**Background**

A firm that rents out 1/30 scale crawler cars for indoor rock courses needs a stronger steering servo. Its cars are driven all day by beginners, who hold the steering against rocks. The firm's bench repairs what breaks. We expect to sell 3,000 a year, as a premium product for its size: life counts before price, within reason.

**Goals**

- Stall torque of 0.127 N m at 6 V.
- Hold 0.035 N m for long, and survive a blocked wheel.
- Turn 60° in 0.08 s unloaded, over at least ±50°.
- Free play at the output below 2.5°.
- Gears and electronics can be reached with hand tools.

**Constraints**

- Case within 18 × 9.5 mm, 13 mm deep over the mounting lugs, and 28 mm high to the output's tip. At most 8 g with lead.
- The car has two M1.6 screws, parallel to the output and 10.6 mm apart. Their plane lies 5.9 mm behind the output axis, which is 3.5 mm to one side of their middle. The output's tip stands 5.6 mm above the bracket's face.
- A groove midway between the screws takes a rib 2.2 mm wide at its crest and 0.85 mm high, with hollow flanks of 1.6 mm radius.
- Horns have a 3.9 mm, 20-tooth spline and an M2 screw. The link sits 10 mm out. A spring saver in the car takes blows.
- Supply 4.8 to 6 V, at most 5 W; pulses of 1 to 2 ms; JR plug; at least 90 mm of free lead.
- Dry, dusty courses.
- The maker is a small precision firm with machining, gear cutting, moulding and electronics assembly. Suppliers offer castings, sheet parts, springs, heat treatment, plating and standard parts.

---

**What a blocked wheel asks for**

The stall torque of 0.127 N m is 12.7 N on a 10 mm horn. The gearbox must also survive the most that the motor can give, so I size the train for 0.158 N m, the estimated peak when it is well greased. That is 15.8 N at the horn. The saver in the car takes blows, so I add no clutch.

**Fitting a motor and a gearbox into 28 mm**

I choose a coreless motor, 6 mm across and 10 mm long. Putting it in line under the output adds up to 1.9 (floor and solder gap) + 0.8 (board) + 1.4 (gap) + 10 (motor) + 2.4 (sensor) + 1.2 (bush) + 10.4 (gears and spline) = 28.1 mm. That is over the limit, and the sensor would still block the pinion. So the motor stands beside the output, pinion up. The sensor sits under the output, the gears lie over both, and the board lies flat below. The case becomes 16 × 8.2 mm, and 25.2 mm high to the spline's tip.

**Four stages on two axles**

At 0.8 mN m the motor needs a large reduction. About 94% of that is left behind the bridge and lead. With 270:1 and an estimated 78% efficiency, 0.8 × 0.94 × 270 × 0.78 = 158 mN m. Run dry, at 66%, it still gives 134 mN m.

Three stages would have less friction. But even in a 9.5 mm case the wheels could be only about 8 mm across. With a last stage of 7:26 at 0.3 module, the other two would need about 77 teeth on that diameter, or module 0.103. A 9-tooth pinion that fine has a root of about 0.74 mm, which leaves 0.02 mm round a 0.7 mm bore. Four stages of 9:54, 9:45, 13:41 and 7:20 allow modules of 0.12, 0.15, 0.15 and 0.3. The smallest root on an axle is then 1.08 mm.

The last three stages share a centre distance of 4.05 mm, so the compound gears alternate between one idler pin and the output's own spindle.

**Teeth that suit their load**

The last mesh carries 158 / 3 = 53 N on 1.95 mm of width. Its root stress is an estimated 500 MPa, still to be tested. Both gears are therefore hobbed from 16MnCr5 and case-hardened.

The finer teeth are below the range of our hobs. Apart from the motor's own steel pinion, these gears are turned from bar that comes with cut teeth: a wheel needs facing and a bore, a pinion turning down as well. The pinions are phosphor bronze, which runs well on steel. The first two wheels are brass. The third wheel carries about 19 N on teeth of 0.15 module, so it is bronze too. Each wheel is pressed onto the turned-down teeth of its pinion, which bite into the hole.

**Holding the output straight**

The output turns in a 3 × 6 × 2 mm ball bearing in the collar. A 7 mm bearing would leave 0.05 mm of metal to the relief of the nearby case screw.

Below, a spindle runs in a bronze bush in the deck. The gear pushes with 53 / cos 20° = 56 N, 2.1 mm below the bearing's centre. The horn can pull the other way at the tip, 4.4 mm above it. The bush, 6.75 mm from the bearing between centres, then takes (56 × 2.1 + 15.8 × 4.4) / 6.75 = 28 N. On a 1.19 mm spindle, 28 × 3.7 / 0.165 = 630 MPa in bending. The second gear's load on the spindle lowers this a little, so I leave it out. A brass shaft turned down to that size would yield, so the spindle is hardened, ground stainless 420, pressed into a brass output shaft. The shaft is turned from bar drawn with the 20-tooth spline. Two flats carry the gear's torque, and a knurl keeps the gear on.

**A case in three layers**

Mouldings would need three tools for 3,000 sets a year, and plastic would hold M1 threads and pin seats less well. The case is milled from 6061-T6 and anodised. A single deep body would need a 2.5 mm cutter to reach about 14 mm down. Three layers keep the deepest pocket to 7.4 mm and leave every seat open to a tool. The cup's walls are 0.55 mm.

The cover holds the bearing, the upper end of the idler pin and the car's two threads. The middle section carries the rib, motor, bush and sensor. The cup holds the board. Both pin seats are held to a position of 0.03 mm, because they set the gears' centre distances.

Two M1 screws clamp the stack. At the motor end one goes up. At the other end one comes down, since a head relief in the cup there would leave less than 0.1 mm to the lead's slot.

**Knowing the angle, sparing the motor**

A magnet read by a chip on the board would need the board close to the spindle, and it lies 8.4 mm away. A hollow-rotor potentiometer grips the spindle's flat instead. It has no end stops to break, and the controller limits travel to ±60°.

A blocked motor draws about 0.83 A. The board measures this at a shunt, and after 0.4 s above 0.4 A it holds the current to 0.23 A. That puts 0.23² × 6.8 = 0.36 W into the winding and leaves about 0.23 / 0.88 × 0.8 × 270 × 0.78 = 44 mN m at the output. Just below 0.4 A, 0.4² × 6.8 = 1.1 W can last, so the controller needs a heat limit too.

**Wires, board and lead**

The lead's three wires leave through a closed slot in the cup's floor, and silicone under the board takes their pull. A polyester film insulates the floor beside it. A foam pad between motor and board keeps the board on its ledges. The five inner wires have slack, so the cup can lie beside the open servo.

**Building it upside down**

1. Bond the bearing into the upturned cover. Press in the shaft with its spindle, then press on the output gear.
2. Stand the idler pin in its seat, and stack the third, second and first gear with grease.
3. Lower the middle section, with its bush, over spindle and pin.
4. Push the sensor onto the flat and bond it; bond in the motor.
5. Solder the wires with the board beside the cup, lay the silicone, seat the board and close the case with two screws.
6. Crimp and latch the plug.

For a repair, the two screws free all three layers.

**Check against the brief**

- Stall torque 0.127 N m: to be tested; 0.134 dry and 0.158 greased are estimates. Full torque lasts only 0.4 s against a block.
- Holding 0.035 N m and surviving a block: to be tested; 0.044 N m expected. The third wheel's root stress, the idler pin's bending and the spindle's fatigue at its press fit must be worked out first.
- 60° in 0.08 s: to be tested. The motor's 57,000 rpm gives 0.047 s before friction; I expect 0.06 s.
- Travel of ±50°: met, ±60°.
- Free play below 2.5°: to be tested. Tooth thinning alone gives about 0.5°; bores and seats add to it.
- Size: met, at 16 × 8.2 mm (limit 18 × 9.5), 11.8 mm over the bosses (13) and 25.2 mm high (28).
- Mass of 8 g: to be weighed; estimated at 7 g, plus 0.6 g for the lead's wires. Board components and grease must be added, and may use up what is left.
- Car, horn and plug interfaces: met, with M1.6 threads 10.6 mm apart and 5.9 mm behind the output, its tip 5.6 mm up, a 2.2 × 0.85 mm rib, a 3.9 mm, 20-tooth spline, M2 and JR.
- 5 W: to be tested. 6 × 0.83 = 5.0 W leaves no margin. The controller's own 5 mA add 0.03 W, so it must cap the motor's current lower.
- Supply from 4.8 V, pulses of 1 to 2 ms: to be tested with the controller's program.
- Lead of 90 mm: met, over 100 mm.
- Repair by hand: met, as gears and board can be reached. The output gear is pressed on, so changing it takes more than hand tools. Motor and sensor are bonded, so they are replaced with the middle section.
- Dust: to be tested. The joints have no seals, and the servo is not waterproof. The bearing is open, so the 0.1 mm gap round the spline needs a seal.
- Life: not shown; wear of teeth, brushes and sensor track needs an endurance test.
- Price: not costed. Three milled case pieces are the price of stiffness at this volume.

The cover's thinnest wall, 0.33 mm, lies between the upper screw's relief and the output gear's room. The ball bearing can see (56 × 4.7 + 15.8 × 11.2) / 6.75 = 65 N, which its supplier must confirm.

design.py (build123d, millimetres) builds the pieces and their assembly, and ends with product, the parts list, where each made piece names the folder of its shop programs. Its other words: bodies: what moves as one, the first standing still; joins: how the copies of a body hold; joints: a tree, each at 0 in the pose drawn; couples: gears, screws, belts and cables; cables: drawn only; order: each copy with the way it comes from, and how far; show: about six seconds of the product at work; part_of: the larger machine; in_place: wound, tied or threaded where it sits; yearly: how many are made in a year; spec: the ratings, loads, sizes and flows of such a product; drives: what moves each axis; tools: tool points with their payload; tolerances: datums, sizes and fits that matter, by piece.

FILE: design.py
"""Aluminium mini steering servo for 1/30 crawler cars: 0.127 N m at 6 V.

In the servo's own frame Z is the output shaft, X runs along the broad face and +Y is the back, which bears the bosses.
"""

from math import acos, atan2, cos, degrees, hypot, radians, sin, sqrt, tan
from typing import NamedTuple

from build123d import *


# Case
LENGTH, THICK, CORNER_R = 16, 8.2, 0.5
CUP_H, MIDDLE_H, SHOULDER_H = 8, 6.8, 5.6
DECK = CUP_H + MIDDLE_H
BACK = THICK / 2
FOOT_EDGE, TOWER_EDGE, EDGE, SEAM_EDGE = 0.25, 0.25, 0.15, 0.1
WALL = 0.55
INNER_R, SMALL_R = 1.25, 0.85  # inside corners
LEAD_IN, FINE_LEAD_IN, WIDE_LEAD_IN = 0.15, 0.08, 0.3  # on each of two pieces that meet; on the gears; where the wall leaves room
DRILL_POINT = 118
LIP_H, LIP_PLAY = 0.6, 0.025  # locating lips and their play a side

# Case screws, M1, in tapped holes: one goes up at the motor end, one down at the output end
SCREW_D, SCREW_PITCH, SCREW_HOLE = 1, 0.25, 1.1
SCREW_HEAD_D, SCREW_HEAD_H, RECESS_W, RECESS_DEPTH = 1.9, 0.4, 1.1, 0.3
SCREW_INSET = 1.05
SCREW_X, SCREW_Y = LENGTH / 2 - SCREW_INSET, SCREW_INSET - BACK
LONG_SCREW, SHORT_SCREW = 16, 12
SCREW_CORE, SCREW_TAP_DEPTH, SCREW_DRILL_DEPTH = SCREW_D - SCREW_PITCH, 2.5, 3.3
RELIEF_DEPTH = 0.7
POST_R = 0.95

# Cup
FLOOR, LEDGE_Z, LEDGE_W, SHELF_X = 0.6, 1.9, 0.55, 5.7
SLOT_X, SLOT_L, SLOT_W = -6.4, 4, 1.4

# Middle section
RIB_W, RIB_H, RIB_R = 2.2, 0.85, 1.6
DECK_T, BUSH_L = 0.7, 1.2  # the deck over the motor, and round the spindle's bush
LIP_END_X, LIP_END_Y = 4.6, 2.3  # the lower lip is cut away at the front corner of the motor end
SPIGOT_FLAT, KEY_GAP = 0.5, 1.2  # from each axis to the flat of its spigot
PAD_D, PAD_H, REST_D, REST_H = 2, 0.15, 3.2, 0.8  # the first gear's thrust pad, and the second gear's rest
BAY_REACH, BAY_H = 6, 3.7  # room for the wires
PILOT_D, PILOT_MOUTH = 2, 2.5  # reamed seats of the motor's nose and the bush

# Cover
COLLAR_R, LOBE_R, NECK_R, LOBE_H = 3.9, 2.7, 1.6, 7.15
CROWN_R, CROWN_H = 3.5, 0.35
TOWER_H = LOBE_H + CROWN_H
BOSS_X, BOSS_Y, BOSS_R, BOSS_FROM, BOSS_TO = 5.3, 5.9, 1.8, 0.4, 4.8
BOSS_THREAD, BOSS_PITCH = 1.6, 0.35  # takes the car's M1.6 screws
STEP_Y = 1.5  # where the shoulder drops to the bosses
SEAT_H, SEAT_END_Y = 3.5, 2.6
WHEEL_ROOM_R, WHEEL_ROOM_H = 3.55, 2.95
GEAR_ROOM_R, PINION_ROOM_R, GEAR_ROOM_H = 3.22, 1.65, 5
MOTOR_ROOM_R, MOTOR_ROOM_H = 2.8, 4.2
SHAFT_HOLE = 4.1


class Gear(NamedTuple):
    teeth: int
    module: float
    shift: float
    tip_d: float
    bottom: float  # heights over the deck
    top: float
    thinning: float = 0.008  # off each tooth, for backlash
    dedendum: float = 1.35
    undercut: float = 0
    root_round: float = 0.25  # the height of the round root, in modules

    @property
    def pitch_d(self):
        return self.teeth * self.module

    @property
    def root_d(self):
        return self.pitch_d + 2 * self.module * (self.shift - self.dedendum)

    @property
    def width(self):
        return self.top - self.bottom


# Gear train, 270 to 1, greased. Each wheel is pressed on its pinion's turned-down teeth
# The first three stages are finer than the shop's hobs: their pieces are turned from brass and bronze bar that comes with cut teeth
# The second wheel, the second pinion and the third wheel are the most loaded of the soft gears: their roots are rounded.
HOBBED = {"thinning": 0.01, "dedendum": 1.25}
MOTOR_PINION = Gear(9, 0.12, 0.5, 1.415, -0.05, 0.85, thinning=0.006)
FIRST_WHEEL = Gear(54, 0.12, -0.5, 6.61, PAD_H, 0.5)
FIRST_PINION = Gear(9, 0.15, 0.45, 1.765, FIRST_WHEEL.top, 1.7)
SECOND_WHEEL = Gear(45, 0.15, -0.45, 6.915, REST_H, 1.4, dedendum=1.25, root_round=0.55)
SECOND_PINION = Gear(13, 0.15, 0.4, 2.37, SECOND_WHEEL.top, 2.85, dedendum=1.25, root_round=0.4)
THIRD_WHEEL = Gear(41, 0.15, -0.4, 6.3, FIRST_PINION.top, 2.7, dedendum=1.25, root_round=0.55)
THIRD_PINION = Gear(7, 0.3, 0.55, 2.93, THIRD_WHEEL.top, 4.9, **HOBBED)
OUTPUT_GEAR = Gear(20, 0.3, -0.55, 6.27, WHEEL_ROOM_H, THIRD_PINION.top, undercut=0.025, **HOBBED)
PRESSURE_ANGLE = 20
FIRST_HUB, SECOND_HUB, THIRD_HUB = (1.4, 0.04), (2.1, 0.04), (2.4, 0.08)  # the wheel's reamed or broached hole
IDLER_BORE, SECOND_BORE, GEAR_PLAY = 0.7, 1.2, 0.01  # holes for pin and spindle, and the play that comes off these
RUNNING_PLAY = 0.05  # inside the bought units

OUTPUT_X = -3.5
IDLER_X = OUTPUT_X + (OUTPUT_GEAR.pitch_d + THIRD_PINION.pitch_d) / 2
MOTOR_X = IDLER_X + (FIRST_WHEEL.pitch_d + MOTOR_PINION.pitch_d) / 2
PIN_D, PIN_L = IDLER_BORE - GEAR_PLAY, 8  # idler pin
PIN_SUNK, PIN_TOP = 2, 6.5  # it is shut in between blind seats in deck and cover, with 0.5 of float
PIN_SEAT_FIT = {"size": [0, 0.02], "position": 0.03}  # both seats set the gears' centre distances
SPIGOTS = (OUTPUT_X, WHEEL_ROOM_R, SPIGOT_FLAT, Keep.BOTTOM), (MOTOR_X, MOTOR_ROOM_R, KEY_GAP, Keep.TOP)

# Output shaft: 3.9 mm sub-micro servo spline, serrated at 60 degrees
BEARING_BORE, BEARING_D, BEARING_W = 3, 6, 2  # MR63
INNER_RING_D, OUTER_RING_D = 4, 5
BEARING_SEAT, JOURNAL_D = 6.02, 3.005  # the outer ring is bonded; the inner is m5, between spline and gear
BEARING_TOP = GEAR_ROOM_H + BEARING_W
SPLINE_TEETH, SPLINE_D, SPLINE_ROOT_D, SPLINE_LAND, SPLINE_ANGLE = 20, 3.9, 3.4, 0.1, 60
SPLINE_TOP, SPLINE_EDGE = 10.4, 0.25
HORN_REACH = 10
GEAR_BORE, HUB_D, KNURL_FIT = 2.7, 3.8, 0.06  # a knurled seat keeps the gear on
DRIVE_FLATS, FLAT_PLAY = 2.2, 0.02  # two flats on that seat carry the torque
HORN_THREAD, HORN_PITCH, HORN_TAP_DEPTH, HORN_DRILL_DEPTH = 2, 0.4, 3.6, 4.6  # M2 horn screw
SEAT_L, JOURNAL_L, SHAFT_L = (height - OUTPUT_GEAR.bottom for height in (GEAR_ROOM_H, BEARING_TOP, SPLINE_TOP))

# The spindle is pressed into the output shaft, carries the second gear, and runs in a bronze bush in the deck
SPINDLE_D, SPINDLE_FIT = SECOND_BORE - GEAR_PLAY, 0.02
SPINDLE_L, SPINDLE_TOP, SPINDLE_FLAT, FLAT_L = 9.2, 5.5, 0.35, 2.4
BUSH_FIT, FLANGE_D, FLANGE_T = 0.01, 3.2, 0.3

# Motor and sensor
VOLTS, MOTOR_OHMS, STALL_TORQUE = 6, 6.8, 0.127
MOTOR_D, MOTOR_L, MOTOR_BORE, MOTOR_MOUTH, MOTOR_SHAFT_D, MOTOR_NOSE_H = 6, 10, 6.1, 6.4, 0.6, 0.55
MOTOR_CAP_H, MOTOR_PLAY = 1.2, 0.01  # the play of its shaft, and of its nose in the deck
MOTOR_TABS = [(-1.3, k * 1.8) for k in (-1, 1)]
SENSOR_W, SENSOR_H, SENSOR_R, SENSOR_POCKET = 5.6, 2.4, 2, 5.7
ROTOR_D, ROTOR_SUNK, ROTOR_GRIP = 2.6, 0.4, 0.02  # its springy rotor is this much tighter than the spindle's D
TAB_Y, TAB_PITCH, TAB_L = 1.8, 1.1, 0.6
MOTOR_REAR = DECK - DECK_T - MOTOR_L
SENSOR_REAR = DECK - BUSH_L - SENSOR_H

# Board, its insulation and its wires
BOARD_T, BOARD_PLAY = 0.8, 0.15
BOARD_TOP = LEDGE_Z + BOARD_T
FILM_T, FILM_FROM, FILM_TO, FILM_W = 0.1, -5.4, 5.4, 5.6
FOAM_T, FOAM_W, FOAM_L, FOAM_X = 2, 4, 2, 5.6  # squeezed to 1.4
BEAD_L, BEAD_W = 4.6, 1.9  # silicone that relieves the lead and holds the board's end
LEAD_X, LEAD_D, THIN_WIRE_D = -6.3, 1.1, 0.45
LEAD_HOLE, WIRE_HOLE = 0.5, 0.4
LEAD_PADS = [(LEAD_X, k * LEAD_D) for k in (-1, 0, 1)]  # signal, supply, ground
MOTOR_PADS = [(1, k * 0.75) for k in (-1, 1)]
SENSOR_PADS = [(OUTPUT_X + k * TAB_PITCH, TAB_Y) for k in (-1, 0, 1)]  # ground, wiper, 3.3 V
WIRE_BEND, BOW_Z, COIL_R, COIL_Z = 3 * THIN_WIRE_D, 9, 2.1, 6.6  # the slack that lets cup and board come off and lie beside the middle section

# JR plug: three sockets at 2.54 for 0.64 square pins
PLUG_L, PLUG_W, PLUG_T, PLUG_KEY, PLUG_R = 15, 7.7, 2.6, 0.5, 0.2
GRIP_L, GRIP_W, GRIP_T, MOUTH_WALL, MOUTH_L = 5.5, 8.2, 3, 0.35, 1.8
PLUG_PITCH, CAVITY_W, NOSE_T, PIN_ENTRY = 2.54, 1.8, 0.8, 1
WINDOW_FROM, WINDOW_TO, WINDOW_DEPTH, LATCH_FROM, LATCH_W = 5.5, 12, 0.45, 8, 1.2
CONTACT_FROM, CONTACT_T, CRIMP_L = 2, 0.15, 4.5
SOCKETS, SOCKET_Z = [k * PLUG_PITCH for k in (-1, 0, 1)], PLUG_T / 2

UP = (Align.CENTER, Align.CENTER, Align.MIN)
DOWN = (Align.CENTER, Align.CENTER, Align.MAX)


def corners_at(sketch, *points):
    """The corners of a sketch that lie nearest to the points."""
    return [sketch.vertices().sort_by_distance((*point, 0))[0] for point in points]


def level(part, z):
    return [face for face in part.faces().filter_by(Plane.XY) if abs(face.center().Z - z) < 1e-6]


def rim(part, z):
    """The outer edges of the faces that lie at height z."""
    return ShapeList(edge for face in level(part, z) for edge in face.outer_wire().edges())


def mouths(part, z):
    """The edges of the openings in the faces that lie at height z."""
    return ShapeList(edge for face in level(part, z) for wire in face.inner_wires() for edge in wire.edges())


def from_below(x, z, y=0):
    """The place of a hole that goes upward."""
    return Plane((x, y, z), z_dir=(0, 0, -1))


def tooth_outline(gear):
    """Involute teeth, the first of them on +X."""
    angle = radians(PRESSURE_ANGLE)
    base, tip, root = gear.pitch_d / 2 * cos(angle), gear.tip_d / 2, gear.root_d / 2
    thickness = gear.module * (radians(90) + 2 * gear.shift * tan(angle)) - gear.thinning
    hollow = root + gear.root_round * gear.module
    foot = max(base, hollow)

    def half(radius):
        roll = acos(min(base / radius, 1))
        return thickness / gear.pitch_d + tan(angle) - angle - tan(roll) + roll

    def at(radius, turn):
        return radius * cos(turn), radius * sin(turn)

    step, neck = radians(360 / gear.teeth), half(foot) - gear.undercut / hollow
    flank = [foot + (tip - foot) * (k / 4) ** 2 for k in range(5)]
    with BuildSketch() as outline:
        with BuildLine():
            for middle in (k * step for k in range(gear.teeth)):
                for side in (-1, 1):
                    for radii in (flank[:3], flank[2:]):
                        ThreePointArc(*(at(r, middle + side * half(r)) for r in radii))
                    if hollow < foot:
                        Line(at(hollow, middle + side * neck), at(foot, middle + side * half(foot)))
                ThreePointArc(*(at(tip, middle + side * half(tip)) for side in (-1, 0, 1)))
                ThreePointArc(at(hollow, middle + neck), at(root, middle + step / 2), at(hollow, middle + step - neck))
        make_face()
    return outline.sketch


def spline_outline():
    """V-shaped teeth with a narrow land."""
    depth = (SPLINE_D - SPLINE_ROOT_D) / 2 + SPLINE_LAND / 2
    foot = SPLINE_LAND / 2 + depth * tan(radians(SPLINE_ANGLE / 2))
    with BuildSketch() as outline:
        Circle(SPLINE_ROOT_D / 2)
        with PolarLocations(SPLINE_D / 2, SPLINE_TEETH):
            Polygon((0, -SPLINE_LAND / 2), (0, SPLINE_LAND / 2), (-depth, foot), (-depth, -foot), align=None)
    return outline.sketch


def flatted(diameter, flat):
    """The D that turns the sensor."""
    with BuildSketch() as section:
        Circle(diameter / 2)
        split(bisect_by=Plane.YZ.offset(flat), keep=Keep.BOTTOM)
    return section.sketch


def drive_outline(diameter, across):
    """The output gear's seat, with its two flats."""
    with BuildSketch() as section:
        Circle(diameter / 2)
        Rectangle(diameter, across, mode=Mode.INTERSECT)
    return section.sketch


def case_outline():
    with BuildSketch() as outline:
        RectangleRounded(LENGTH, THICK, CORNER_R)
    return outline.sketch


def cavity_outline(play=0.0, ledge=False):
    """The inside of the cup, with a screw post in each front corner; with ledge, the well under the board."""
    x, y, post = LENGTH / 2 - WALL - play, BACK - WALL - play - ledge * LEDGE_W, POST_R + play
    right = SHELF_X if ledge else x
    posts = [-SCREW_X] if ledge else [-SCREW_X, SCREW_X]
    with BuildSketch() as outline:
        Polygon((-x, -y), (right, -y), (right, y), (-x, y), align=None)
        with Locations(*((at, SCREW_Y) for at in posts)):
            Circle(post, mode=Mode.SUBTRACT)
        fillet(outline.vertices(), INNER_R - play)
    return outline.sketch


def relief_outline(side):
    """The open corner round a screw's head."""
    with BuildSketch() as outline:
        with Locations((side * LENGTH / 2, -BACK)):
            RectangleRounded(4 * SCREW_INSET, 4 * SCREW_INSET, SCREW_INSET)
    return outline.sketch


def lead_slot_outline():
    with BuildSketch() as outline:
        with Locations((SLOT_X, 0)):
            SlotOverall(SLOT_L, SLOT_W, rotation=90)
    return outline.sketch


def make_cup():
    with BuildPart() as cup:
        extrude(case_outline(), CUP_H)
        chamfer(rim(cup, 0), FOOT_EDGE)
        chamfer(rim(cup, CUP_H), SEAM_EDGE)
        extrude(Plane.XY.offset(LEDGE_Z) * cavity_outline(), CUP_H, mode=Mode.SUBTRACT)
        chamfer(mouths(cup, CUP_H), LEAD_IN)
        extrude(Plane.XY.offset(FLOOR) * cavity_outline(ledge=True), CUP_H, mode=Mode.SUBTRACT)
        extrude(lead_slot_outline(), FLOOR, mode=Mode.SUBTRACT)
        chamfer(mouths(cup, 0), SEAM_EDGE)
        extrude(relief_outline(1), RELIEF_DEPTH, mode=Mode.SUBTRACT)
        with Locations((SCREW_X, SCREW_Y, CUP_H)):
            Hole(SCREW_HOLE / 2)
        with Locations((-SCREW_X, SCREW_Y, CUP_H)):
            Hole(SCREW_D / 2, SCREW_TAP_DEPTH)
            Hole(SCREW_CORE / 2, SCREW_DRILL_DEPTH)
    return cup.part


def middle_outline():
    """The case with the rib that locates it in the car."""
    flank = RIB_W / 2 + sqrt(RIB_R**2 - (RIB_R - RIB_H) ** 2)
    with BuildSketch() as outline:
        with Locations((0, BACK + RIB_H / 2)):
            Rectangle(2 * flank, RIB_H)
        with Locations((-flank, BACK + RIB_R), (flank, BACK + RIB_R)):
            Circle(RIB_R, mode=Mode.SUBTRACT)
        add(case_outline())
    return outline.sketch


def lip_gap_outline():
    with BuildSketch() as outline:
        Polygon((LIP_END_X, -BACK), (LENGTH / 2, -BACK), (LENGTH / 2, LIP_END_Y), (LIP_END_X, LIP_END_Y), align=None)
    return outline.sketch


def spigot_outline(x, room_r, flat, keep):
    """A segment that centres the cover's round pocket at x; flat is measured from that axis."""
    with BuildSketch() as outline:
        with Locations((x, 0)):
            Circle(room_r - LIP_PLAY)
        split(bisect_by=Plane.YZ.offset(x + flat), keep=keep)
    return outline.sketch


def rest_outline():
    """What the second gear lies on; the flat clears the first wheel."""
    with BuildSketch() as outline:
        with Locations((OUTPUT_X, 0)):
            Circle(REST_D / 2)
        split(bisect_by=Plane.YZ.offset(OUTPUT_X + SPIGOT_FLAT), keep=Keep.BOTTOM)
    return outline.sketch


def sensor_pocket_outline(reach=0.0):
    """The sensor's pocket; drawn out by reach toward the motor, it is the bay for the wires."""
    with BuildSketch() as outline:
        with Locations((OUTPUT_X + reach / 2, 0)):
            RectangleRounded(SENSOR_POCKET + reach, SENSOR_POCKET, SENSOR_R)
    return outline.sketch


def make_middle():
    with BuildPart() as middle:
        extrude(cavity_outline(LIP_PLAY), -LIP_H)
        chamfer(rim(middle, -LIP_H), LEAD_IN)
        extrude(middle_outline(), MIDDLE_H)
        for spigot in SPIGOTS:
            extrude(Plane.XY.offset(MIDDLE_H) * spigot_outline(*spigot), LIP_H)
        chamfer(rim(middle, MIDDLE_H + LIP_H).filter_by(GeomType.CIRCLE), LEAD_IN)
        extrude(Plane.XY.offset(MIDDLE_H) * rest_outline(), REST_H)
        with Locations((IDLER_X, 0, MIDDLE_H)):
            Cylinder(PAD_D / 2, PAD_H, align=UP)
        extrude(Plane.XY.offset(MIDDLE_H - BUSH_L) * sensor_pocket_outline(), -MIDDLE_H, mode=Mode.SUBTRACT)
        extrude(Plane.XY.offset(BAY_H) * sensor_pocket_outline(BAY_REACH), -MIDDLE_H, mode=Mode.SUBTRACT)
        chamfer(mouths(middle, -LIP_H), LEAD_IN)
        extrude(lip_gap_outline(), -LIP_H, mode=Mode.SUBTRACT)
        with Locations(from_below(MOTOR_X, 0)):
            CounterSinkHole(MOTOR_BORE / 2, MOTOR_MOUTH / 2, MIDDLE_H - DECK_T, DRILL_POINT)
        with Locations(from_below(OUTPUT_X, MIDDLE_H - BUSH_L), from_below(MOTOR_X, MIDDLE_H - DECK_T)):
            CounterSinkHole(PILOT_D / 2, PILOT_MOUTH / 2, MIDDLE_H, DRILL_POINT)
        with Locations((IDLER_X, 0, MIDDLE_H + PAD_H)):
            CounterSinkHole(IDLER_BORE / 2, IDLER_BORE / 2 + LEAD_IN, PIN_SUNK + PAD_H, 90)
        with Locations((-SCREW_X, SCREW_Y), (SCREW_X, SCREW_Y)):
            Hole(SCREW_HOLE / 2)
    return middle.part


def boss_outline():
    """The case with both bosses; their flanks are tangent to the case's corners."""
    run, rise = LENGTH / 2 - CORNER_R - BOSS_X, BACK - CORNER_R - BOSS_Y
    lean = acos((BOSS_R - CORNER_R) / hypot(run, rise)) + atan2(rise, run)
    apex = BOSS_Y + BOSS_R / sin(lean)
    outer = (LENGTH / 2, apex - (LENGTH / 2 - BOSS_X) / tan(lean))
    inner = (BOSS_X - (apex - BACK) * tan(lean), BACK)
    corners = [((LENGTH / 2, -BACK), CORNER_R), (outer, CORNER_R), ((BOSS_X, apex), BOSS_R), (inner, INNER_R)]
    corners += [((-x, y), radius) for (x, y), radius in reversed(corners)]
    with BuildSketch() as outline:
        Polygon(*(point for point, _ in corners), align=None)
        for point, radius in corners:
            fillet(corners_at(outline, point), radius)
    return outline.sketch


def tower_outline():
    """The collar round the output and the lobe over the idler pin."""
    with BuildSketch() as outline:
        with Locations((OUTPUT_X, 0)):
            Circle(COLLAR_R)
        with Locations((IDLER_X, 0)):
            Circle(LOBE_R)
        fillet(corners_at(outline, (IDLER_X - NECK_R, LOBE_R), (IDLER_X - NECK_R, -LOBE_R)), NECK_R)
    return outline.sketch


def step_outline():
    """What is cut from the shoulder behind the tower, down to the top of the bosses."""
    with BuildSketch() as outline:
        Polygon((-LENGTH, SCREW_Y), (-SCREW_X, SCREW_Y), (OUTPUT_X, 0), (IDLER_X, STEP_Y), (LENGTH, STEP_Y), (LENGTH, LENGTH), (-LENGTH, LENGTH), align=None)
        add(tower_outline(), mode=Mode.SUBTRACT)
        fillet(corners_at(outline, (IDLER_X + LOBE_R, STEP_Y)), SMALL_R)
    return outline.sketch


def seat_outline():
    """What is cut from the output end, round the collar, down to the screw's seat."""
    with BuildSketch() as outline:
        Polygon((-LENGTH, SCREW_Y), (-SCREW_X, SCREW_Y), (OUTPUT_X, 0), (OUTPUT_X, SEAT_END_Y), (-LENGTH, SEAT_END_Y), align=None)
        add(tower_outline(), mode=Mode.SUBTRACT)
        fillet(corners_at(outline, (OUTPUT_X - COLLAR_R, SEAT_END_Y)), SMALL_R)
    return outline.sketch


def wheel_room_outline():
    with BuildSketch() as outline:
        with Locations(((OUTPUT_X + IDLER_X) / 2, 0)):
            SlotCenterToCenter(IDLER_X - OUTPUT_X, 2 * WHEEL_ROOM_R)
        with Locations((MOTOR_X, 0)):
            Circle(MOTOR_ROOM_R)
    return outline.sketch


def gear_room_outline():
    with BuildSketch() as outline:
        with Locations((OUTPUT_X, 0)):
            Circle(GEAR_ROOM_R)
        with Locations(((OUTPUT_X + IDLER_X) / 2, 0)):
            SlotCenterToCenter(IDLER_X - OUTPUT_X, 2 * PINION_ROOM_R)
    return outline.sketch


def motor_room_outline():
    with BuildSketch() as outline:
        with Locations((MOTOR_X, 0)):
            Circle(MOTOR_ROOM_R)
    return outline.sketch


def make_cover():
    with BuildPart() as bosses:
        extrude(Plane.XY.offset(BOSS_FROM) * boss_outline(), BOSS_TO - BOSS_FROM)
        chamfer(rim(bosses, BOSS_TO) + rim(bosses, BOSS_FROM), EDGE)
    with BuildPart() as tower:
        extrude(Plane.XY.offset(SEAT_H) * tower_outline(), LOBE_H - SEAT_H)
        chamfer(rim(tower, LOBE_H), TOWER_EDGE)
        with Locations((OUTPUT_X, 0, LOBE_H)):
            Cone(CROWN_R, CROWN_R - CROWN_H, CROWN_H, align=UP)
    with BuildPart() as shoulder:
        extrude(Plane.XY.offset(SEAT_H) * case_outline(), SHOULDER_H - SEAT_H)
        chamfer(rim(shoulder, SHOULDER_H), EDGE)
        extrude(step_outline(), TOWER_H, mode=Mode.SUBTRACT)
    with BuildPart() as cover:
        extrude(case_outline(), BOSS_FROM + EDGE)
        chamfer(rim(cover, 0), SEAM_EDGE)
        add([bosses.part, shoulder.part])
        extrude(Plane.XY.offset(SEAT_H) * seat_outline(), TOWER_H, mode=Mode.SUBTRACT)
        add(tower.part)
        extrude(Plane.XY.offset(SEAT_H) * relief_outline(-1), TOWER_H, mode=Mode.SUBTRACT)
        extrude(wheel_room_outline(), WHEEL_ROOM_H, mode=Mode.SUBTRACT)
        chamfer(mouths(cover, 0), LEAD_IN)
        extrude(motor_room_outline(), MOTOR_ROOM_H, mode=Mode.SUBTRACT)
        extrude(gear_room_outline(), GEAR_ROOM_H, mode=Mode.SUBTRACT)
        with Locations(from_below(OUTPUT_X, 0)):
            CounterBoreHole(SHAFT_HOLE / 2, BEARING_SEAT / 2, BEARING_TOP)
        with Locations(from_below(OUTPUT_X, GEAR_ROOM_H)):
            CounterSinkHole(BEARING_SEAT / 2, BEARING_SEAT / 2 + LEAD_IN, BEARING_W, 90)
        with Locations(from_below(IDLER_X, GEAR_ROOM_H)):
            CounterSinkHole(IDLER_BORE / 2, IDLER_BORE / 2 + LEAD_IN, PIN_TOP - GEAR_ROOM_H, DRILL_POINT)
        with Locations(from_below(SCREW_X, 0, SCREW_Y)):
            Hole(SCREW_D / 2, SCREW_TAP_DEPTH)
            Hole(SCREW_CORE / 2, SCREW_DRILL_DEPTH)
        with Locations((-SCREW_X, SCREW_Y)):
            Hole(SCREW_HOLE / 2)
        with Locations((-BOSS_X, BOSS_Y), (BOSS_X, BOSS_Y)):
            Hole(BOSS_THREAD / 2)
    return cover.part


def wheel(gear, hub):
    with BuildPart() as part:
        extrude(tooth_outline(gear), gear.width)
        with Locations((0, 0, gear.width)):
            CounterSinkHole(hub[0] / 2, hub[0] / 2 + FINE_LEAD_IN / 2, gear.width, 90)
    return part.part


def pinion(gear, its_wheel, hub, bore):
    """Its teeth run on through the wheel, turned down to stubs that bite into it."""
    stub, end, length = sum(hub) / 2, gear.tip_d / 2 - FINE_LEAD_IN, gear.top - its_wheel.bottom
    with BuildPart() as part:
        extrude(tooth_outline(gear), length)
        with BuildSketch(Plane.XZ):
            Polygon((0, 0), (stub - FINE_LEAD_IN, 0), (stub, FINE_LEAD_IN), (stub, its_wheel.width), (end + gear.width, its_wheel.width), (end, length), (0, length), align=None)
        revolve(axis=Axis.Z, mode=Mode.INTERSECT)
        with Locations((0, 0, length)):
            CounterSinkHole(bore / 2, bore / 2 + FINE_LEAD_IN, length, 90)
    return part.part


def make_motor_pinion():
    with BuildPart() as part:
        extrude(tooth_outline(MOTOR_PINION), MOTOR_PINION.width)
        with Locations((0, 0, MOTOR_PINION.width)):
            Cone(MOTOR_PINION.root_d / 2 + MOTOR_PINION.width + FINE_LEAD_IN, MOTOR_PINION.root_d / 2 + FINE_LEAD_IN, MOTOR_PINION.width, align=DOWN, mode=Mode.INTERSECT)
        Hole(MOTOR_SHAFT_D / 2)
    return part.part


def make_first_wheel():
    return wheel(FIRST_WHEEL, FIRST_HUB)


def make_first_pinion():
    return pinion(FIRST_PINION, FIRST_WHEEL, FIRST_HUB, IDLER_BORE)


def make_second_wheel():
    return wheel(SECOND_WHEEL, SECOND_HUB)


def make_second_pinion():
    return pinion(SECOND_PINION, SECOND_WHEEL, SECOND_HUB, SECOND_BORE)


def make_third_wheel():
    return wheel(THIRD_WHEEL, THIRD_HUB)


def make_third_pinion():
    return pinion(THIRD_PINION, THIRD_WHEEL, THIRD_HUB, IDLER_BORE)


def make_output_gear():
    with BuildPart() as part:
        extrude(tooth_outline(OUTPUT_GEAR), OUTPUT_GEAR.width)
        Cylinder(HUB_D / 2, SEAT_L, align=UP)
        with Locations((0, 0, SEAT_L)):
            CounterSinkHole(DRIVE_FLATS / 2, GEAR_BORE / 2 + LEAD_IN, SEAT_L, 90)
        extrude(drive_outline(GEAR_BORE, DRIVE_FLATS), SEAT_L, mode=Mode.SUBTRACT)
    return part.part


def make_output_shaft():
    seat, socket = (GEAR_BORE + KNURL_FIT) / 2, (SPINDLE_D - SPINDLE_FIT) / 2
    with BuildPart() as shaft:
        extrude(Plane.XY.offset(JOURNAL_L) * spline_outline(), SHAFT_L - JOURNAL_L)
        with Locations((0, 0, SHAFT_L)):
            Cone(SPLINE_D / 2 - SPLINE_EDGE + SHAFT_L, SPLINE_D / 2 - SPLINE_EDGE, SHAFT_L, align=DOWN, mode=Mode.INTERSECT)
        with BuildSketch(Plane.XZ):
            Polygon((0, 0), (seat - LEAD_IN, 0), (seat, LEAD_IN), (seat, SEAT_L), (JOURNAL_D / 2, SEAT_L + WIDE_LEAD_IN), (JOURNAL_D / 2, JOURNAL_L), (0, JOURNAL_L), align=None)
        revolve(axis=Axis.Z)
        with Locations((0, 0, SEAT_L / 2)), GridLocations(0, DRIVE_FLATS - FLAT_PLAY + JOURNAL_D, 1, 2):
            Box(JOURNAL_D, JOURNAL_D, SEAT_L, mode=Mode.SUBTRACT)
        with Locations(from_below(0, 0)):
            CounterSinkHole(socket, socket + FINE_LEAD_IN, SHAFT_L, 90)
        with Locations((0, 0, SHAFT_L)):
            Hole(HORN_THREAD / 2, HORN_TAP_DEPTH)
            Hole((HORN_THREAD - HORN_PITCH) / 2, HORN_DRILL_DEPTH)
    return shaft.part


def make_spindle():
    with BuildPart() as spindle:
        Cylinder(SPINDLE_D / 2, SPINDLE_L, align=UP)
        chamfer(rim(spindle, 0), WIDE_LEAD_IN)
        chamfer(rim(spindle, SPINDLE_L), LEAD_IN)
        with Locations((SPINDLE_FLAT, 0)):
            Box(SPINDLE_D, SPINDLE_D, FLAT_L, align=(Align.MIN, Align.CENTER, Align.MIN), mode=Mode.SUBTRACT)
    return spindle.part


def make_bush():
    with BuildPart() as bush:
        Cylinder((PILOT_D + BUSH_FIT) / 2, BUSH_L, align=UP)
        Cylinder(FLANGE_D / 2, FLANGE_T, align=DOWN)
        Hole(SECOND_BORE / 2)
        chamfer(rim(bush, BUSH_L) + mouths(bush, BUSH_L), FINE_LEAD_IN)
    return bush.part


def make_board():
    with BuildPart() as board:
        extrude(cavity_outline(BOARD_PLAY), BOARD_T)
        with Locations(*LEAD_PADS):
            Hole(LEAD_HOLE / 2)
        with Locations(*MOTOR_PADS, *SENSOR_PADS):
            Hole(WIRE_HOLE / 2)
    return board.part


def make_film():
    with BuildPart() as film:
        with BuildSketch():
            RectangleRounded(FILM_TO - FILM_FROM, FILM_W, INNER_R)
        extrude(amount=FILM_T)
    return film.part


def make_foam_pad():
    with BuildPart() as pad:
        with BuildSketch():
            RectangleRounded(FOAM_L, FOAM_W, CORNER_R)
        extrude(amount=FOAM_T)
    return pad.part


def make_bead():
    with BuildPart() as bead:
        with BuildSketch():
            with Locations((SLOT_X, 0)):
                SlotOverall(BEAD_L, BEAD_W, rotation=90)
            add(cavity_outline(ledge=True), mode=Mode.INTERSECT)
            with Locations((LEAD_X, 0)):
                SlotCenterToCenter(2 * LEAD_D, LEAD_D, rotation=90, mode=Mode.SUBTRACT)
        extrude(amount=LEDGE_Z - FLOOR)
    return bead.part


def make_motor():
    with BuildPart() as motor:
        Cylinder(MOTOR_D / 2, MOTOR_L, align=DOWN)
        chamfer(rim(motor, 0) + rim(motor, -MOTOR_L), WIDE_LEAD_IN)
        Cylinder((PILOT_D - MOTOR_PLAY) / 2, MOTOR_NOSE_H, align=UP)
        chamfer(rim(motor, MOTOR_NOSE_H), FINE_LEAD_IN)
        with Locations((0, 0, MOTOR_NOSE_H)):
            Hole((MOTOR_SHAFT_D + MOTOR_PLAY) / 2, MOTOR_NOSE_H + MOTOR_L - MOTOR_CAP_H)
        with Locations(*((x, y, -MOTOR_L) for x, y in MOTOR_TABS)):
            Box(CONTACT_T, THIN_WIRE_D, TAB_L, align=DOWN)
    return motor.part


def make_motor_shaft():
    with BuildPart() as shaft:
        with Locations((0, 0, DECK_T + MOTOR_PINION.top)):
            Cylinder(MOTOR_SHAFT_D / 2, DECK_T + MOTOR_PINION.top + MOTOR_L - MOTOR_CAP_H, align=DOWN)
    return shaft.part


def make_sensor():
    with BuildPart() as sensor:
        with BuildSketch():
            RectangleRounded(SENSOR_W, SENSOR_W, SENSOR_R)
        extrude(amount=-SENSOR_H)
        chamfer(rim(sensor, 0), WIDE_LEAD_IN)
        CounterBoreHole((ROTOR_D + RUNNING_PLAY) / 2, FLANGE_D / 2 + LEAD_IN, ROTOR_SUNK)
        with Locations(*((x - OUTPUT_X, y, -SENSOR_H) for x, y in SENSOR_PADS)):
            Box(THIN_WIRE_D, CONTACT_T, TAB_L, align=DOWN)
    return sensor.part


def make_sensor_rotor():
    with BuildPart() as rotor:
        Cylinder(ROTOR_D / 2, SENSOR_H - ROTOR_SUNK, align=DOWN)
        extrude(flatted(SPINDLE_D - ROTOR_GRIP, SPINDLE_FLAT - ROTOR_GRIP / 2), -SENSOR_H, mode=Mode.SUBTRACT)
        chamfer(mouths(rotor, 0), WIDE_LEAD_IN)
    return rotor.part


def ring(bore, diameter):
    with BuildPart() as part:
        Cylinder(diameter / 2, BEARING_W, align=UP)
        Hole(bore / 2)
    return part.part


def make_inner_ring():
    return ring(BEARING_BORE, INNER_RING_D)


def make_outer_ring():
    with BuildPart() as part:
        add(ring(OUTER_RING_D, BEARING_D))
        with Locations((0, 0, BEARING_W / 2)):
            Cylinder(OUTER_RING_D / 2, BEARING_W / 2)
        Hole((INNER_RING_D + RUNNING_PLAY) / 2)
    return part.part


def make_idler_pin():
    with BuildPart() as pin:
        Cylinder(PIN_D / 2, PIN_L, align=UP)
        chamfer(pin.edges().filter_by(GeomType.CIRCLE), LEAD_IN)
    return pin.part


def screw(length):
    with BuildPart() as part:
        Cylinder(SCREW_HEAD_D / 2, SCREW_HEAD_H, align=UP)
        fillet(rim(part, SCREW_HEAD_H), SCREW_HEAD_H / 2)
        Cylinder(SCREW_D / 2, length, align=DOWN)
        chamfer(rim(part, -length), SCREW_PITCH / 2)
        for plane in (Plane.XZ, Plane.YZ):
            with BuildSketch(plane), Locations((0, SCREW_HEAD_H)):
                Trapezoid(RECESS_W, RECESS_DEPTH, 55, align=(Align.CENTER, Align.MIN), rotation=180)
            extrude(amount=SCREW_PITCH / 2, both=True, mode=Mode.SUBTRACT)
    return part.part


def make_long_screw():
    return screw(LONG_SCREW)


def make_short_screw():
    return screw(SHORT_SCREW)


def make_plug():
    """Along X from the wires' end; the latches lie underneath, in a recess that is open on the ground side, the two keying chamfers on top."""
    with BuildPart() as plug:
        with BuildSketch(Plane.YZ) as body:
            Rectangle(PLUG_W, PLUG_T, align=(Align.CENTER, Align.MIN))
            chamfer(body.vertices().group_by(Axis.Y)[-1], PLUG_KEY)
        extrude(amount=PLUG_L)
        fillet(plug.edges().filter_by(Axis.X), PLUG_R)
        chamfer(plug.faces().sort_by(Axis.X)[-1].edges(), SEAM_EDGE)
        with BuildSketch(Plane.YZ):
            RectangleRounded(GRIP_W, GRIP_T, PLUG_R, align=(Align.CENTER, Align.MIN))
        extrude(amount=GRIP_L)
        with BuildSketch(Plane.YZ), Locations((0, GRIP_T / 2)):
            Rectangle(GRIP_W - 2 * MOUTH_WALL, GRIP_T - 2 * MOUTH_WALL)
        extrude(amount=MOUTH_L, mode=Mode.SUBTRACT)
        with BuildSketch(Plane.YZ), Locations(*((y, SOCKET_Z) for y in SOCKETS)):
            Rectangle(CAVITY_W, CAVITY_W)
        extrude(amount=PLUG_L - NOSE_T, mode=Mode.SUBTRACT)
        with BuildSketch(Plane.YZ), Locations(*((y, SOCKET_Z) for y in SOCKETS)):
            Rectangle(PIN_ENTRY, PIN_ENTRY)
        extrude(amount=PLUG_L, mode=Mode.SUBTRACT)
        with BuildSketch():
            with Locations((WINDOW_TO, SOCKETS[0] - CAVITY_W / 2)):
                Rectangle(WINDOW_TO - WINDOW_FROM, GRIP_W, align=(Align.MAX, Align.MIN))
            with Locations(*((WINDOW_TO, y) for y in SOCKETS)):
                Rectangle(WINDOW_TO - LATCH_FROM, LATCH_W, align=(Align.MAX, Align.CENTER), mode=Mode.SUBTRACT)
        extrude(amount=WINDOW_DEPTH, mode=Mode.SUBTRACT)
    return plug.part


def make_contact():
    """A box socket with its crimp barrel, along X."""
    with BuildPart() as contact:
        with BuildSketch(Plane.YZ):
            Rectangle(CAVITY_W - RUNNING_PLAY, CAVITY_W - RUNNING_PLAY)
        extrude(amount=PLUG_L - NOSE_T - CONTACT_FROM)
        with BuildSketch(Plane.YZ):
            Circle(LEAD_D / 2)
        extrude(amount=CRIMP_L, mode=Mode.SUBTRACT)
        with BuildSketch(Plane.YZ.offset(CRIMP_L + CONTACT_T)):
            Rectangle(CAVITY_W - 3 * CONTACT_T, CAVITY_W - 3 * CONTACT_T)
        extrude(amount=PLUG_L, mode=Mode.SUBTRACT)
    return contact.part


def meshed(turn, gear, mate, side):
    """The turn of a mate that lies on the +X or the -X side of a gear, so that a gap meets each tooth."""
    facing = 90 - 90 * side
    return (facing + 180 + 180 / mate.teeth - (turn - facing) * gear.teeth / mate.teeth) % 360


THIRD_TURN = meshed(0, OUTPUT_GEAR, THIRD_PINION, 1)
SECOND_TURN = meshed(THIRD_TURN, THIRD_WHEEL, SECOND_PINION, -1)
FIRST_TURN = meshed(SECOND_TURN, SECOND_WHEEL, FIRST_PINION, 1)
MOTOR_TURN = meshed(FIRST_TURN, FIRST_WHEEL, MOTOR_PINION, 1)

TILT = atan2(BOSS_Y + BOSS_R - BACK, DECK + BOSS_FROM + EDGE - FOOT_EDGE)
SERVO = Location((0, 0, BACK * cos(TILT) - FOOT_EDGE * sin(TILT)), (degrees(TILT) - 90, 0, 0))
PLUG_X, PLUG_Y, PLUG_TURN, PLUG_ROLL = 32.2, -19.55, 49, 55
PLUG_Z = (GRIP_W / 2 - PLUG_R) * sin(radians(PLUG_ROLL)) + PLUG_R * (1 - cos(radians(PLUG_ROLL)))
PLUG = Pos(PLUG_X, PLUG_Y, PLUG_Z) * Rot(0, 0, PLUG_TURN) * Rot(-PLUG_ROLL, 0, 0)


def on_deck(x, height, turn=0):
    return SERVO * Location((x, 0, DECK + height), (0, 0, turn))


def point(x, y, z, frame=SERVO):
    return list((frame * Pos(x, y, z)).position)


def way(x, y, z, frame=SERVO):
    return list((frame * Pos(x, y, z)).position - frame.position)

if __name__ == "__main__":
    contact = make_contact()
    assembly = Compound(children=[
        SERVO * Location((0, 0, CUP_H)) * make_middle(),  # Middle section-1
        SERVO * Location((0, 0, 0)) * make_cup(),  # Cup-1
        on_deck(0, 0) * make_cover(),  # Cover-1
        on_deck(MOTOR_X, -DECK_T) * make_motor(),  # Motor-1
        on_deck(MOTOR_X, -DECK_T) * make_motor_shaft(),  # Motor shaft-1
        on_deck(MOTOR_X, MOTOR_PINION.bottom, MOTOR_TURN) * make_motor_pinion(),  # Motor pinion-1
        on_deck(OUTPUT_X, -BUSH_L) * make_sensor(),  # Potentiometer-1
        on_deck(OUTPUT_X, -BUSH_L - ROTOR_SUNK) * make_sensor_rotor(),  # Potentiometer rotor-1
        on_deck(OUTPUT_X, -BUSH_L) * make_bush(),  # Bush-1
        on_deck(OUTPUT_X, SPINDLE_TOP - SPINDLE_L) * make_spindle(),  # Spindle-1
        on_deck(IDLER_X, PIN_TOP - PIN_L) * make_idler_pin(),  # Idler pin-1
        on_deck(IDLER_X, FIRST_WHEEL.bottom, FIRST_TURN) * make_first_wheel(),  # First wheel-1
        on_deck(IDLER_X, FIRST_WHEEL.bottom, FIRST_TURN) * make_first_pinion(),  # First pinion-1
        on_deck(OUTPUT_X, SECOND_WHEEL.bottom, SECOND_TURN) * make_second_wheel(),  # Second wheel-1
        on_deck(OUTPUT_X, SECOND_WHEEL.bottom, SECOND_TURN) * make_second_pinion(),  # Second pinion-1
        on_deck(IDLER_X, THIRD_WHEEL.bottom, THIRD_TURN) * make_third_wheel(),  # Third wheel-1
        on_deck(IDLER_X, THIRD_WHEEL.bottom, THIRD_TURN) * make_third_pinion(),  # Third pinion-1
        on_deck(OUTPUT_X, OUTPUT_GEAR.bottom) * make_output_gear(),  # Output gear-1
        on_deck(OUTPUT_X, OUTPUT_GEAR.bottom) * make_output_shaft(),  # Output shaft-1
        on_deck(OUTPUT_X, GEAR_ROOM_H) * make_inner_ring(),  # Bearing inner ring-1
        on_deck(OUTPUT_X, GEAR_ROOM_H) * make_outer_ring(),  # Bearing outer ring-1
        SERVO * Location((0, 0, LEDGE_Z)) * make_board(),  # Control board-1
        SERVO * Location(((FILM_FROM + FILM_TO) / 2, 0, FLOOR)) * make_film(),  # Insulating film-1
        SERVO * Location((FOAM_X, 0, BOARD_TOP)) * make_foam_pad(),  # Foam pad-1
        SERVO * Location((0, 0, FLOOR)) * make_bead(),  # Silicone bead-1
        SERVO * Location((SCREW_X, SCREW_Y, RELIEF_DEPTH), (180, 0, 0)) * make_long_screw(),  # Long screw-1
        SERVO * Location((-SCREW_X, SCREW_Y, DECK + SEAT_H)) * make_short_screw(),  # Short screw-1
        PLUG * Location((0, 0, 0)) * make_plug(),  # Plug housing-1
        *[PLUG * Location((CONTACT_FROM, y, SOCKET_Z)) * contact for y in SOCKETS],  # Plug contact
    ])

# The lead stands on edge: x, y, z of its yellow, upper wire, its lean in degrees, and how far its wires have parted.
LEAD_PATH = [(-7, -4.3, 4.2, 10, 0), (-8.5, -7.3, 3.9, 30, 0), (-11.6, -13.8, 3.5, 35, 0), (-14.8, -20.9, 3.1, 20, 0), (-16.1, -30, 2.9, 0, 0),
             (-15.1, -40.6, 2.8, -5, 0), (-12.5, -46.6, 2.8, -20, 0), (-9, -48.9, 2.8, -25, 0), (-2.3, -48.6, 2.8, -15, 0), (4.7, -45.3, 2.8, -15, 0),
             (11.5, -38.3, 2.6, -45, 0), (18.3, -28.7, 2.8, -50, 0), (23.9, -24.2, 3.8, -45, 0.1), (28.5, -21.8, 5.1, -38, 0.7)]
ALONG, AGAINST = way(0, 0, 1), way(0, 0, -1)


def lead_wire(k, colour):
    """Wire k of the lead, from its pad through the floor's slot to its contact."""
    spine = [Vector(point(*LEAD_PADS[0], 0)), *(Vector(row[:3]) for row in LEAD_PATH), Vector(point(0, SOCKETS[0], SOCKET_Z, PLUG))]
    through = [["case", point(*LEAD_PADS[k], height), AGAINST] for height in (LEDGE_Z, -FLOOR)]
    for before, here, after, (*_, lean, parted) in zip(spine, spine[1:], spine[2:], LEAD_PATH):
        heading = ((here - before) / (here - before).length ** 2 + (after - here) / (after - here).length ** 2).normalized()
        left = Vector(0, 0, 1).cross(heading).normalized()
        across = heading.cross(left) * cos(radians(lean)) + left * sin(radians(lean))
        through.append(["case", list(here - across * k * (LEAD_D + parted)), list(heading)])
    through += [["case", point(depth, SOCKETS[k], SOCKET_Z, PLUG), way(1, 0, 0, PLUG)] for depth in (CONTACT_FROM / 2, CONTACT_FROM + CRIMP_L)]
    return {"d": LEAD_D, "finish": f"{colour} plastic", "through": through}


def inner_wire(colour, *stations):
    """A thin wire through stations of a place and a heading in the servo's frame."""
    return {"d": THIN_WIRE_D, "finish": f"{colour} plastic", "through": [["case", point(*place), way(*heading)] for place, heading in stations]}


def motor_wire(tab, pad, colour):
    """From the motor's tab out into the bay, up in a bow, and down to its pad."""
    (x, y), low, back = pad, MOTOR_REAR - TAB_L + THIN_WIRE_D / 2, pad[0] - 2 * WIRE_BEND
    return inner_wire(colour, ((MOTOR_X + tab[0] - CONTACT_T / 2, tab[1], low), (-1, 0, 0)), ((x - WIRE_BEND, tab[1], low), (-1, 0, 0)),
                      ((back, tab[1], low + WIRE_BEND), (0, 0, 1)), ((back, y, BOW_Z), (0, 0, 1)), ((x - WIRE_BEND, y, BOW_Z + WIRE_BEND), (1, 0, 0)),
                      ((x, y, BOW_Z), (0, 0, -1)), ((x, y, BOARD_TOP), (0, 0, -1)))


def sensor_wire(pad, colour):
    """From the sensor's tab down to its pad, with one turn of a coil on the way."""
    x, y = pad
    turn = [((x - TAB_PITCH / 2 * (1 - angle / 360), y - COIL_R * (1 - cos(radians(angle))), COIL_Z - COIL_R * sin(radians(angle))),
             (TAB_PITCH / 2 / radians(360) / COIL_R, -sin(radians(angle)), -cos(radians(angle)))) for angle in range(0, 361, 90)]
    return inner_wire(colour, ((x, y, SENSOR_REAR - TAB_L), (0, 0, -1)), *turn, ((x, y, BOARD_TOP), (0, 0, -1)))


def made(folder, material, finish):
    return {"folder": folder, "material": material, "finish": finish}


def case_screw(length, grams):
    return {"bought": f"low pan head machine screw M1x{length}, cross recess PH000", "material": "steel", "finish": "blackened steel", "grams": grams,
            "threads": [{"male": True, "d": SCREW_D, "pitch": SCREW_PITCH, "from": [0, 0, 0], "to": [0, 0, -length]}]}


def hinge(name, x, **more):
    return {"name": name, "type": "hinge", "on": "case", "moves": name, "at": point(x, 0, DECK), "axis": ALONG, **more}


def stage(follows, drive, small, large, between):
    return {"follows": follows, "drive": drive, "ratio": -large.teeth / small.teeth, "between": between}


def put(copies, direction, travel):
    return {"put": copies, "from": direction, "travel": travel}


def compound(name):
    """A sizing pin stands in the pinion's bore while the wheel is pressed on, so that the bore doesn't close; the bronze bores are sized last, with their round broach."""
    return {"group": f"{name.lower()} gear", "steps": [{"put": [f"{name} pinion-1"]}, put([f"{name} wheel-1"], AGAINST, 2)]}


ALUMINIUM, BRASS, BRONZE, STEEL, STAINLESS = "aluminium 6061-T6", "brass C360", "phosphor bronze", "case-hardening steel 16MnCr5", "stainless steel 420"
BLACK = "#1e1f21 anodised"
MOTOR = f"coreless DC servo motor {MOTOR_D} x {MOTOR_L} with its {MOTOR_PINION.teeth}-tooth pinion, {VOLTS} V, {MOTOR_OHMS} ohm, 0.8 mN m at stall, 57000 rpm"
SENSOR = f"hollow-rotor position potentiometer 5 kohm linear, {SENSOR_W} mm, 330 deg track, endless, for a {SECOND_BORE} mm D shaft"
BEARING = "ball bearing MR63 3 x 6 x 2"
CONNECTOR = "JR servo plug, 3 pole, 2.54 pitch, 3 A"

product = {
    "name": "Aluminium mini servo for 1/30 crawler cars",
    "yearly": 3000,
    "part_of": "1/30 scale crawler car",
    "pieces": {
        "Cover": made("cover", ALUMINIUM, BLACK),
        "Middle section": made("middle", ALUMINIUM, BLACK),
        "Cup": made("cup", ALUMINIUM, BLACK),
        "Output shaft": made("output_shaft", BRASS, "brass"),
        "Spindle": made("spindle", STAINLESS, "steel"),
        "Output gear": made("output_gear", STEEL, "steel"),
        "Third pinion": made("third_pinion", STEEL, "steel"),
        "Third wheel": made("third_wheel", BRONZE, "bronze"),
        "Second pinion": made("second_pinion", BRONZE, "bronze"),
        "Second wheel": made("second_wheel", BRASS, "brass"),
        "First pinion": made("first_pinion", BRONZE, "bronze"),
        "First wheel": made("first_wheel", BRASS, "brass"),
        "Control board": made("board", "FR4", "green"),
        "Insulating film": made("film", "PET", "amber plastic"),
        "Foam pad": made("foam_pad", "foam", "dark grey foam"),
        "Motor": {"bought": MOTOR, "material": "steel", "finish": "nickel", "grams": 1.2},
        "Motor shaft": {"bought": MOTOR, "material": "steel", "finish": "steel", "grams": 0.025},
        "Motor pinion": {"bought": MOTOR, "material": "steel", "finish": "steel", "grams": 0.005},
        "Potentiometer": {"bought": SENSOR, "material": "PBT", "finish": "green plastic", "grams": 0.13},
        "Potentiometer rotor": {"bought": SENSOR, "material": "acetal (POM)", "finish": "white plastic", "grams": 0.015},
        "Bush": {"bought": f"oil-filled flanged bush {SECOND_BORE} x {PILOT_D} x {BUSH_L + FLANGE_T}", "material": "sintered bronze", "finish": "bronze", "grams": 0.03},
        "Bearing inner ring": {"bought": BEARING, "material": "bearing steel 100Cr6", "finish": "steel", "grams": 0.07},
        "Bearing outer ring": {"bought": BEARING, "material": "bearing steel 100Cr6", "finish": "steel", "grams": 0.13},
        "Idler pin": {"bought": f"dowel pin {PIN_D:.2f} h6 x {PIN_L}, hardened and ground", "material": "bearing steel 100Cr6", "finish": "steel", "grams": 0.025},
        "Silicone bead": {"bought": "neutral-cure silicone adhesive, one bead", "material": "silicone", "finish": "black rubber", "grams": 0.006},
        "Long screw": case_screw(LONG_SCREW, 0.09),
        "Short screw": case_screw(SHORT_SCREW, 0.07),
        "Plug housing": {"bought": CONNECTOR, "material": "PA6", "finish": "black plastic", "grams": 0.2},
        "Plug contact": {"bought": CONNECTOR, "material": "phosphor bronze", "finish": "gold", "grams": 0.06},
    },
    "bodies": {
        "case": ["Middle section-1"],
        "output": ["Output shaft-1", "Output gear-1", "Bearing inner ring-1", "Spindle-1", "Potentiometer rotor-1"],
        "third gear": ["Third pinion-1", "Third wheel-1"],
        "second gear": ["Second pinion-1", "Second wheel-1"],
        "first gear": ["First pinion-1", "First wheel-1"],
        "rotor": ["Motor shaft-1", "Motor pinion-1"],
    },
    "joins": [
        ["Motor-1", "Middle section-1", "glue"],
        ["Potentiometer-1", "Middle section-1", "glue"],
        ["Bush-1", "Middle section-1", "press"],
        ["First wheel-1", "First pinion-1", "press"],
        ["Second wheel-1", "Second pinion-1", "press"],
        ["Third wheel-1", "Third pinion-1", "press"],
        ["Spindle-1", "Output shaft-1", "press"],
        ["Potentiometer rotor-1", "Spindle-1", "press"],
        ["Output gear-1", "Output shaft-1", "press"],
        ["Bearing inner ring-1", "Output shaft-1", "press"],
        ["Bearing outer ring-1", "Cover-1", "glue"],
        ["Insulating film-1", "Cup-1", "glue"],
        ["Foam pad-1", "Control board-1", "glue"],
        ["Silicone bead-1", "Cup-1", "glue"],
        ["Silicone bead-1", "Control board-1", "glue"],
    ],
    "joints": [
        hinge("output", OUTPUT_X, range=[-60, 60]),
        hinge("third gear", IDLER_X),
        hinge("second gear", OUTPUT_X),
        hinge("first gear", IDLER_X),
        hinge("rotor", MOTOR_X),
    ],
    "couples": [
        stage("third gear", "output", THIRD_PINION, OUTPUT_GEAR, ["Third pinion-1", "Output gear-1"]),
        stage("second gear", "third gear", SECOND_PINION, THIRD_WHEEL, ["Second pinion-1", "Third wheel-1"]),
        stage("first gear", "second gear", FIRST_PINION, SECOND_WHEEL, ["First pinion-1", "Second wheel-1"]),
        stage("rotor", "first gear", MOTOR_PINION, FIRST_WHEEL, ["Motor pinion-1", "First wheel-1"]),
    ],
    # 0.8 mN m, 94% of it behind bridge, shunt and lead, times 270 gives 0.158 N m at stall when greased (78%), and 0.134 run dry (66%).
    # The controller sets the range.
    "drives": [{"joint": "output", "by": ["Motor-1", "Motor shaft-1"], "rated": 0.043, "peak": STALL_TORQUE, "speed": 1000, "brake": False}],
    # The rated load acts at the link hole of a horn, which is sold apart and is left out
    "tools": [{"on": "Output shaft-1", "at": point(OUTPUT_X + HORN_REACH, 0, DECK + SPLINE_TOP), "payload_kg": 0.43}],
    # 6 V, 0.83 A at stall, from the receiver: red wire of the lead, back by the brown one (28 AWG, 1.4 A). It feeds the bridge Q1 to Q4
    # (2.5 A; it drives, brakes and coasts, and Q5 and Q6 lock a high side out while the low side under it is on).
    # 3.3 V, 5 mA, from the regulator U2: it feeds the controller U1 and the potentiometer.
    # Command pulse: yellow wire, R1, capture input of U1. Without pulses the bridge is off; there is no holding brake and no stop button.
    # Motor: the bridge, pads J2, red and blue wire. Potentiometer: pads RV1, black, white (wiper, to the ADC of U1) and red wire.
    # Stall: U1 reads the motor's current at the shunt R3. After 0.4 s over 0.4 A (45 K in the winding) it holds 0.23 A, or 0.36 W, until the output moves.
    # A shaft that was turned by hand into the track's 30 degree gap reads 0 V through R2, and U1 creeps back to the centre.
    # U1 is flashed through TP1 to TP3 before the board is wired; the program's text is left out
    "cables": [
        *(lead_wire(k, colour) for k, colour in enumerate(("#f2cf3c", "#e0382c", "#3d2422"))),
        *(motor_wire(tab, pad, colour) for tab, pad, colour in zip(MOTOR_TABS, MOTOR_PADS, ("red", "blue"))),
        *(sensor_wire(pad, colour) for pad, colour in zip(SENSOR_PADS, ("black", "white", "red"))),
    ],
    # The gearbox is built in the upturned cover, so that each gear goes onto its axle in sight.
    "order": [
        {"put": ["Cover-1"]},
        put(["Bearing inner ring-1", "Bearing outer ring-1"], AGAINST, 8),
        {"group": "shaft", "steps": [{"put": ["Output shaft-1"]}, put(["Spindle-1"], AGAINST, 4)]},  # pressed to length against a stop of the jig
        put(["@shaft"], ALONG, 13),
        put(["Output gear-1"], AGAINST, 10),
        put(["Idler pin-1"], AGAINST, 8),
        compound("Third"),
        put(["@third gear"], AGAINST, 8),  # the grease that goes in with each gear is left out
        compound("Second"),
        put(["@second gear"], AGAINST, 8),
        compound("First"),
        put(["@first gear"], AGAINST, 8),
        {"group": "middle", "steps": [{"put": ["Middle section-1"]}, put(["Bush-1"], AGAINST, 8)]},  # on a shouldered mandrel, which sizes its bore last
        put(["@middle"], AGAINST, 6),  # the spindle finds the bush, then the pin its seat, then the spigots the cover
        put(["Potentiometer-1", "Potentiometer rotor-1"], AGAINST, 8),  # the train still turns freely to find the flat; the spindle centres the sensor for bonding
        put(["Motor-1", "Motor shaft-1", "Motor pinion-1"], AGAINST, 10),
        # The lead is drawn through the cup's slot, and all eight wires are soldered to the board while it lies beside the open cup.
        {"group": "cup", "steps": [{"put": ["Cup-1"]}, put(["Insulating film-1"], ALONG, 9),
                                   {"put": ["Silicone bead-1"], "in_place": "poured"},  # round the lead, through the open top; it peels off for a repair
                                   put(["Control board-1"], ALONG, 8), put(["Foam pad-1"], ALONG, 8)]},
        put(["@cup"], AGAINST, 10),
        put(["Long screw-1"], AGAINST, 18),
        put(["Short screw-1"], ALONG, 17),
        # The contacts are crimped on the wires and then latched in the housing; here the plug goes on whole
        {"put": ["Plug housing-1", "Plug contact-1", "Plug contact-2", "Plug contact-3"], "from": way(1, 0, 0, PLUG), "travel": 10},
    ],
    "show": [{"move": {"output": 60}, "seconds": 1.2}, {"move": {"output": -60}, "seconds": 2}, {"move": {"output": 25}, "seconds": 1.2},
             {"move": {"output": -25}, "seconds": 0.9}, {"move": {"output": 0}, "seconds": 0.7}],
    "tolerances": {
        "Middle section": {"features": [{"at": [IDLER_X, 0, MIDDLE_H - PIN_SUNK / 2], **PIN_SEAT_FIT}]},
        "Cover": {"features": [{"at": [IDLER_X, 0, (GEAR_ROOM_H + PIN_TOP) / 2], **PIN_SEAT_FIT}]},
    },
    "spec": {"grams": 7, "volts": VOLTS, "watts": 5, "loads": [{"joint": "output", "newton_metres": STALL_TORQUE}],
             "mates": [["Cover-1", "M1.6"], ["Output shaft-1", "M2"]]},
}
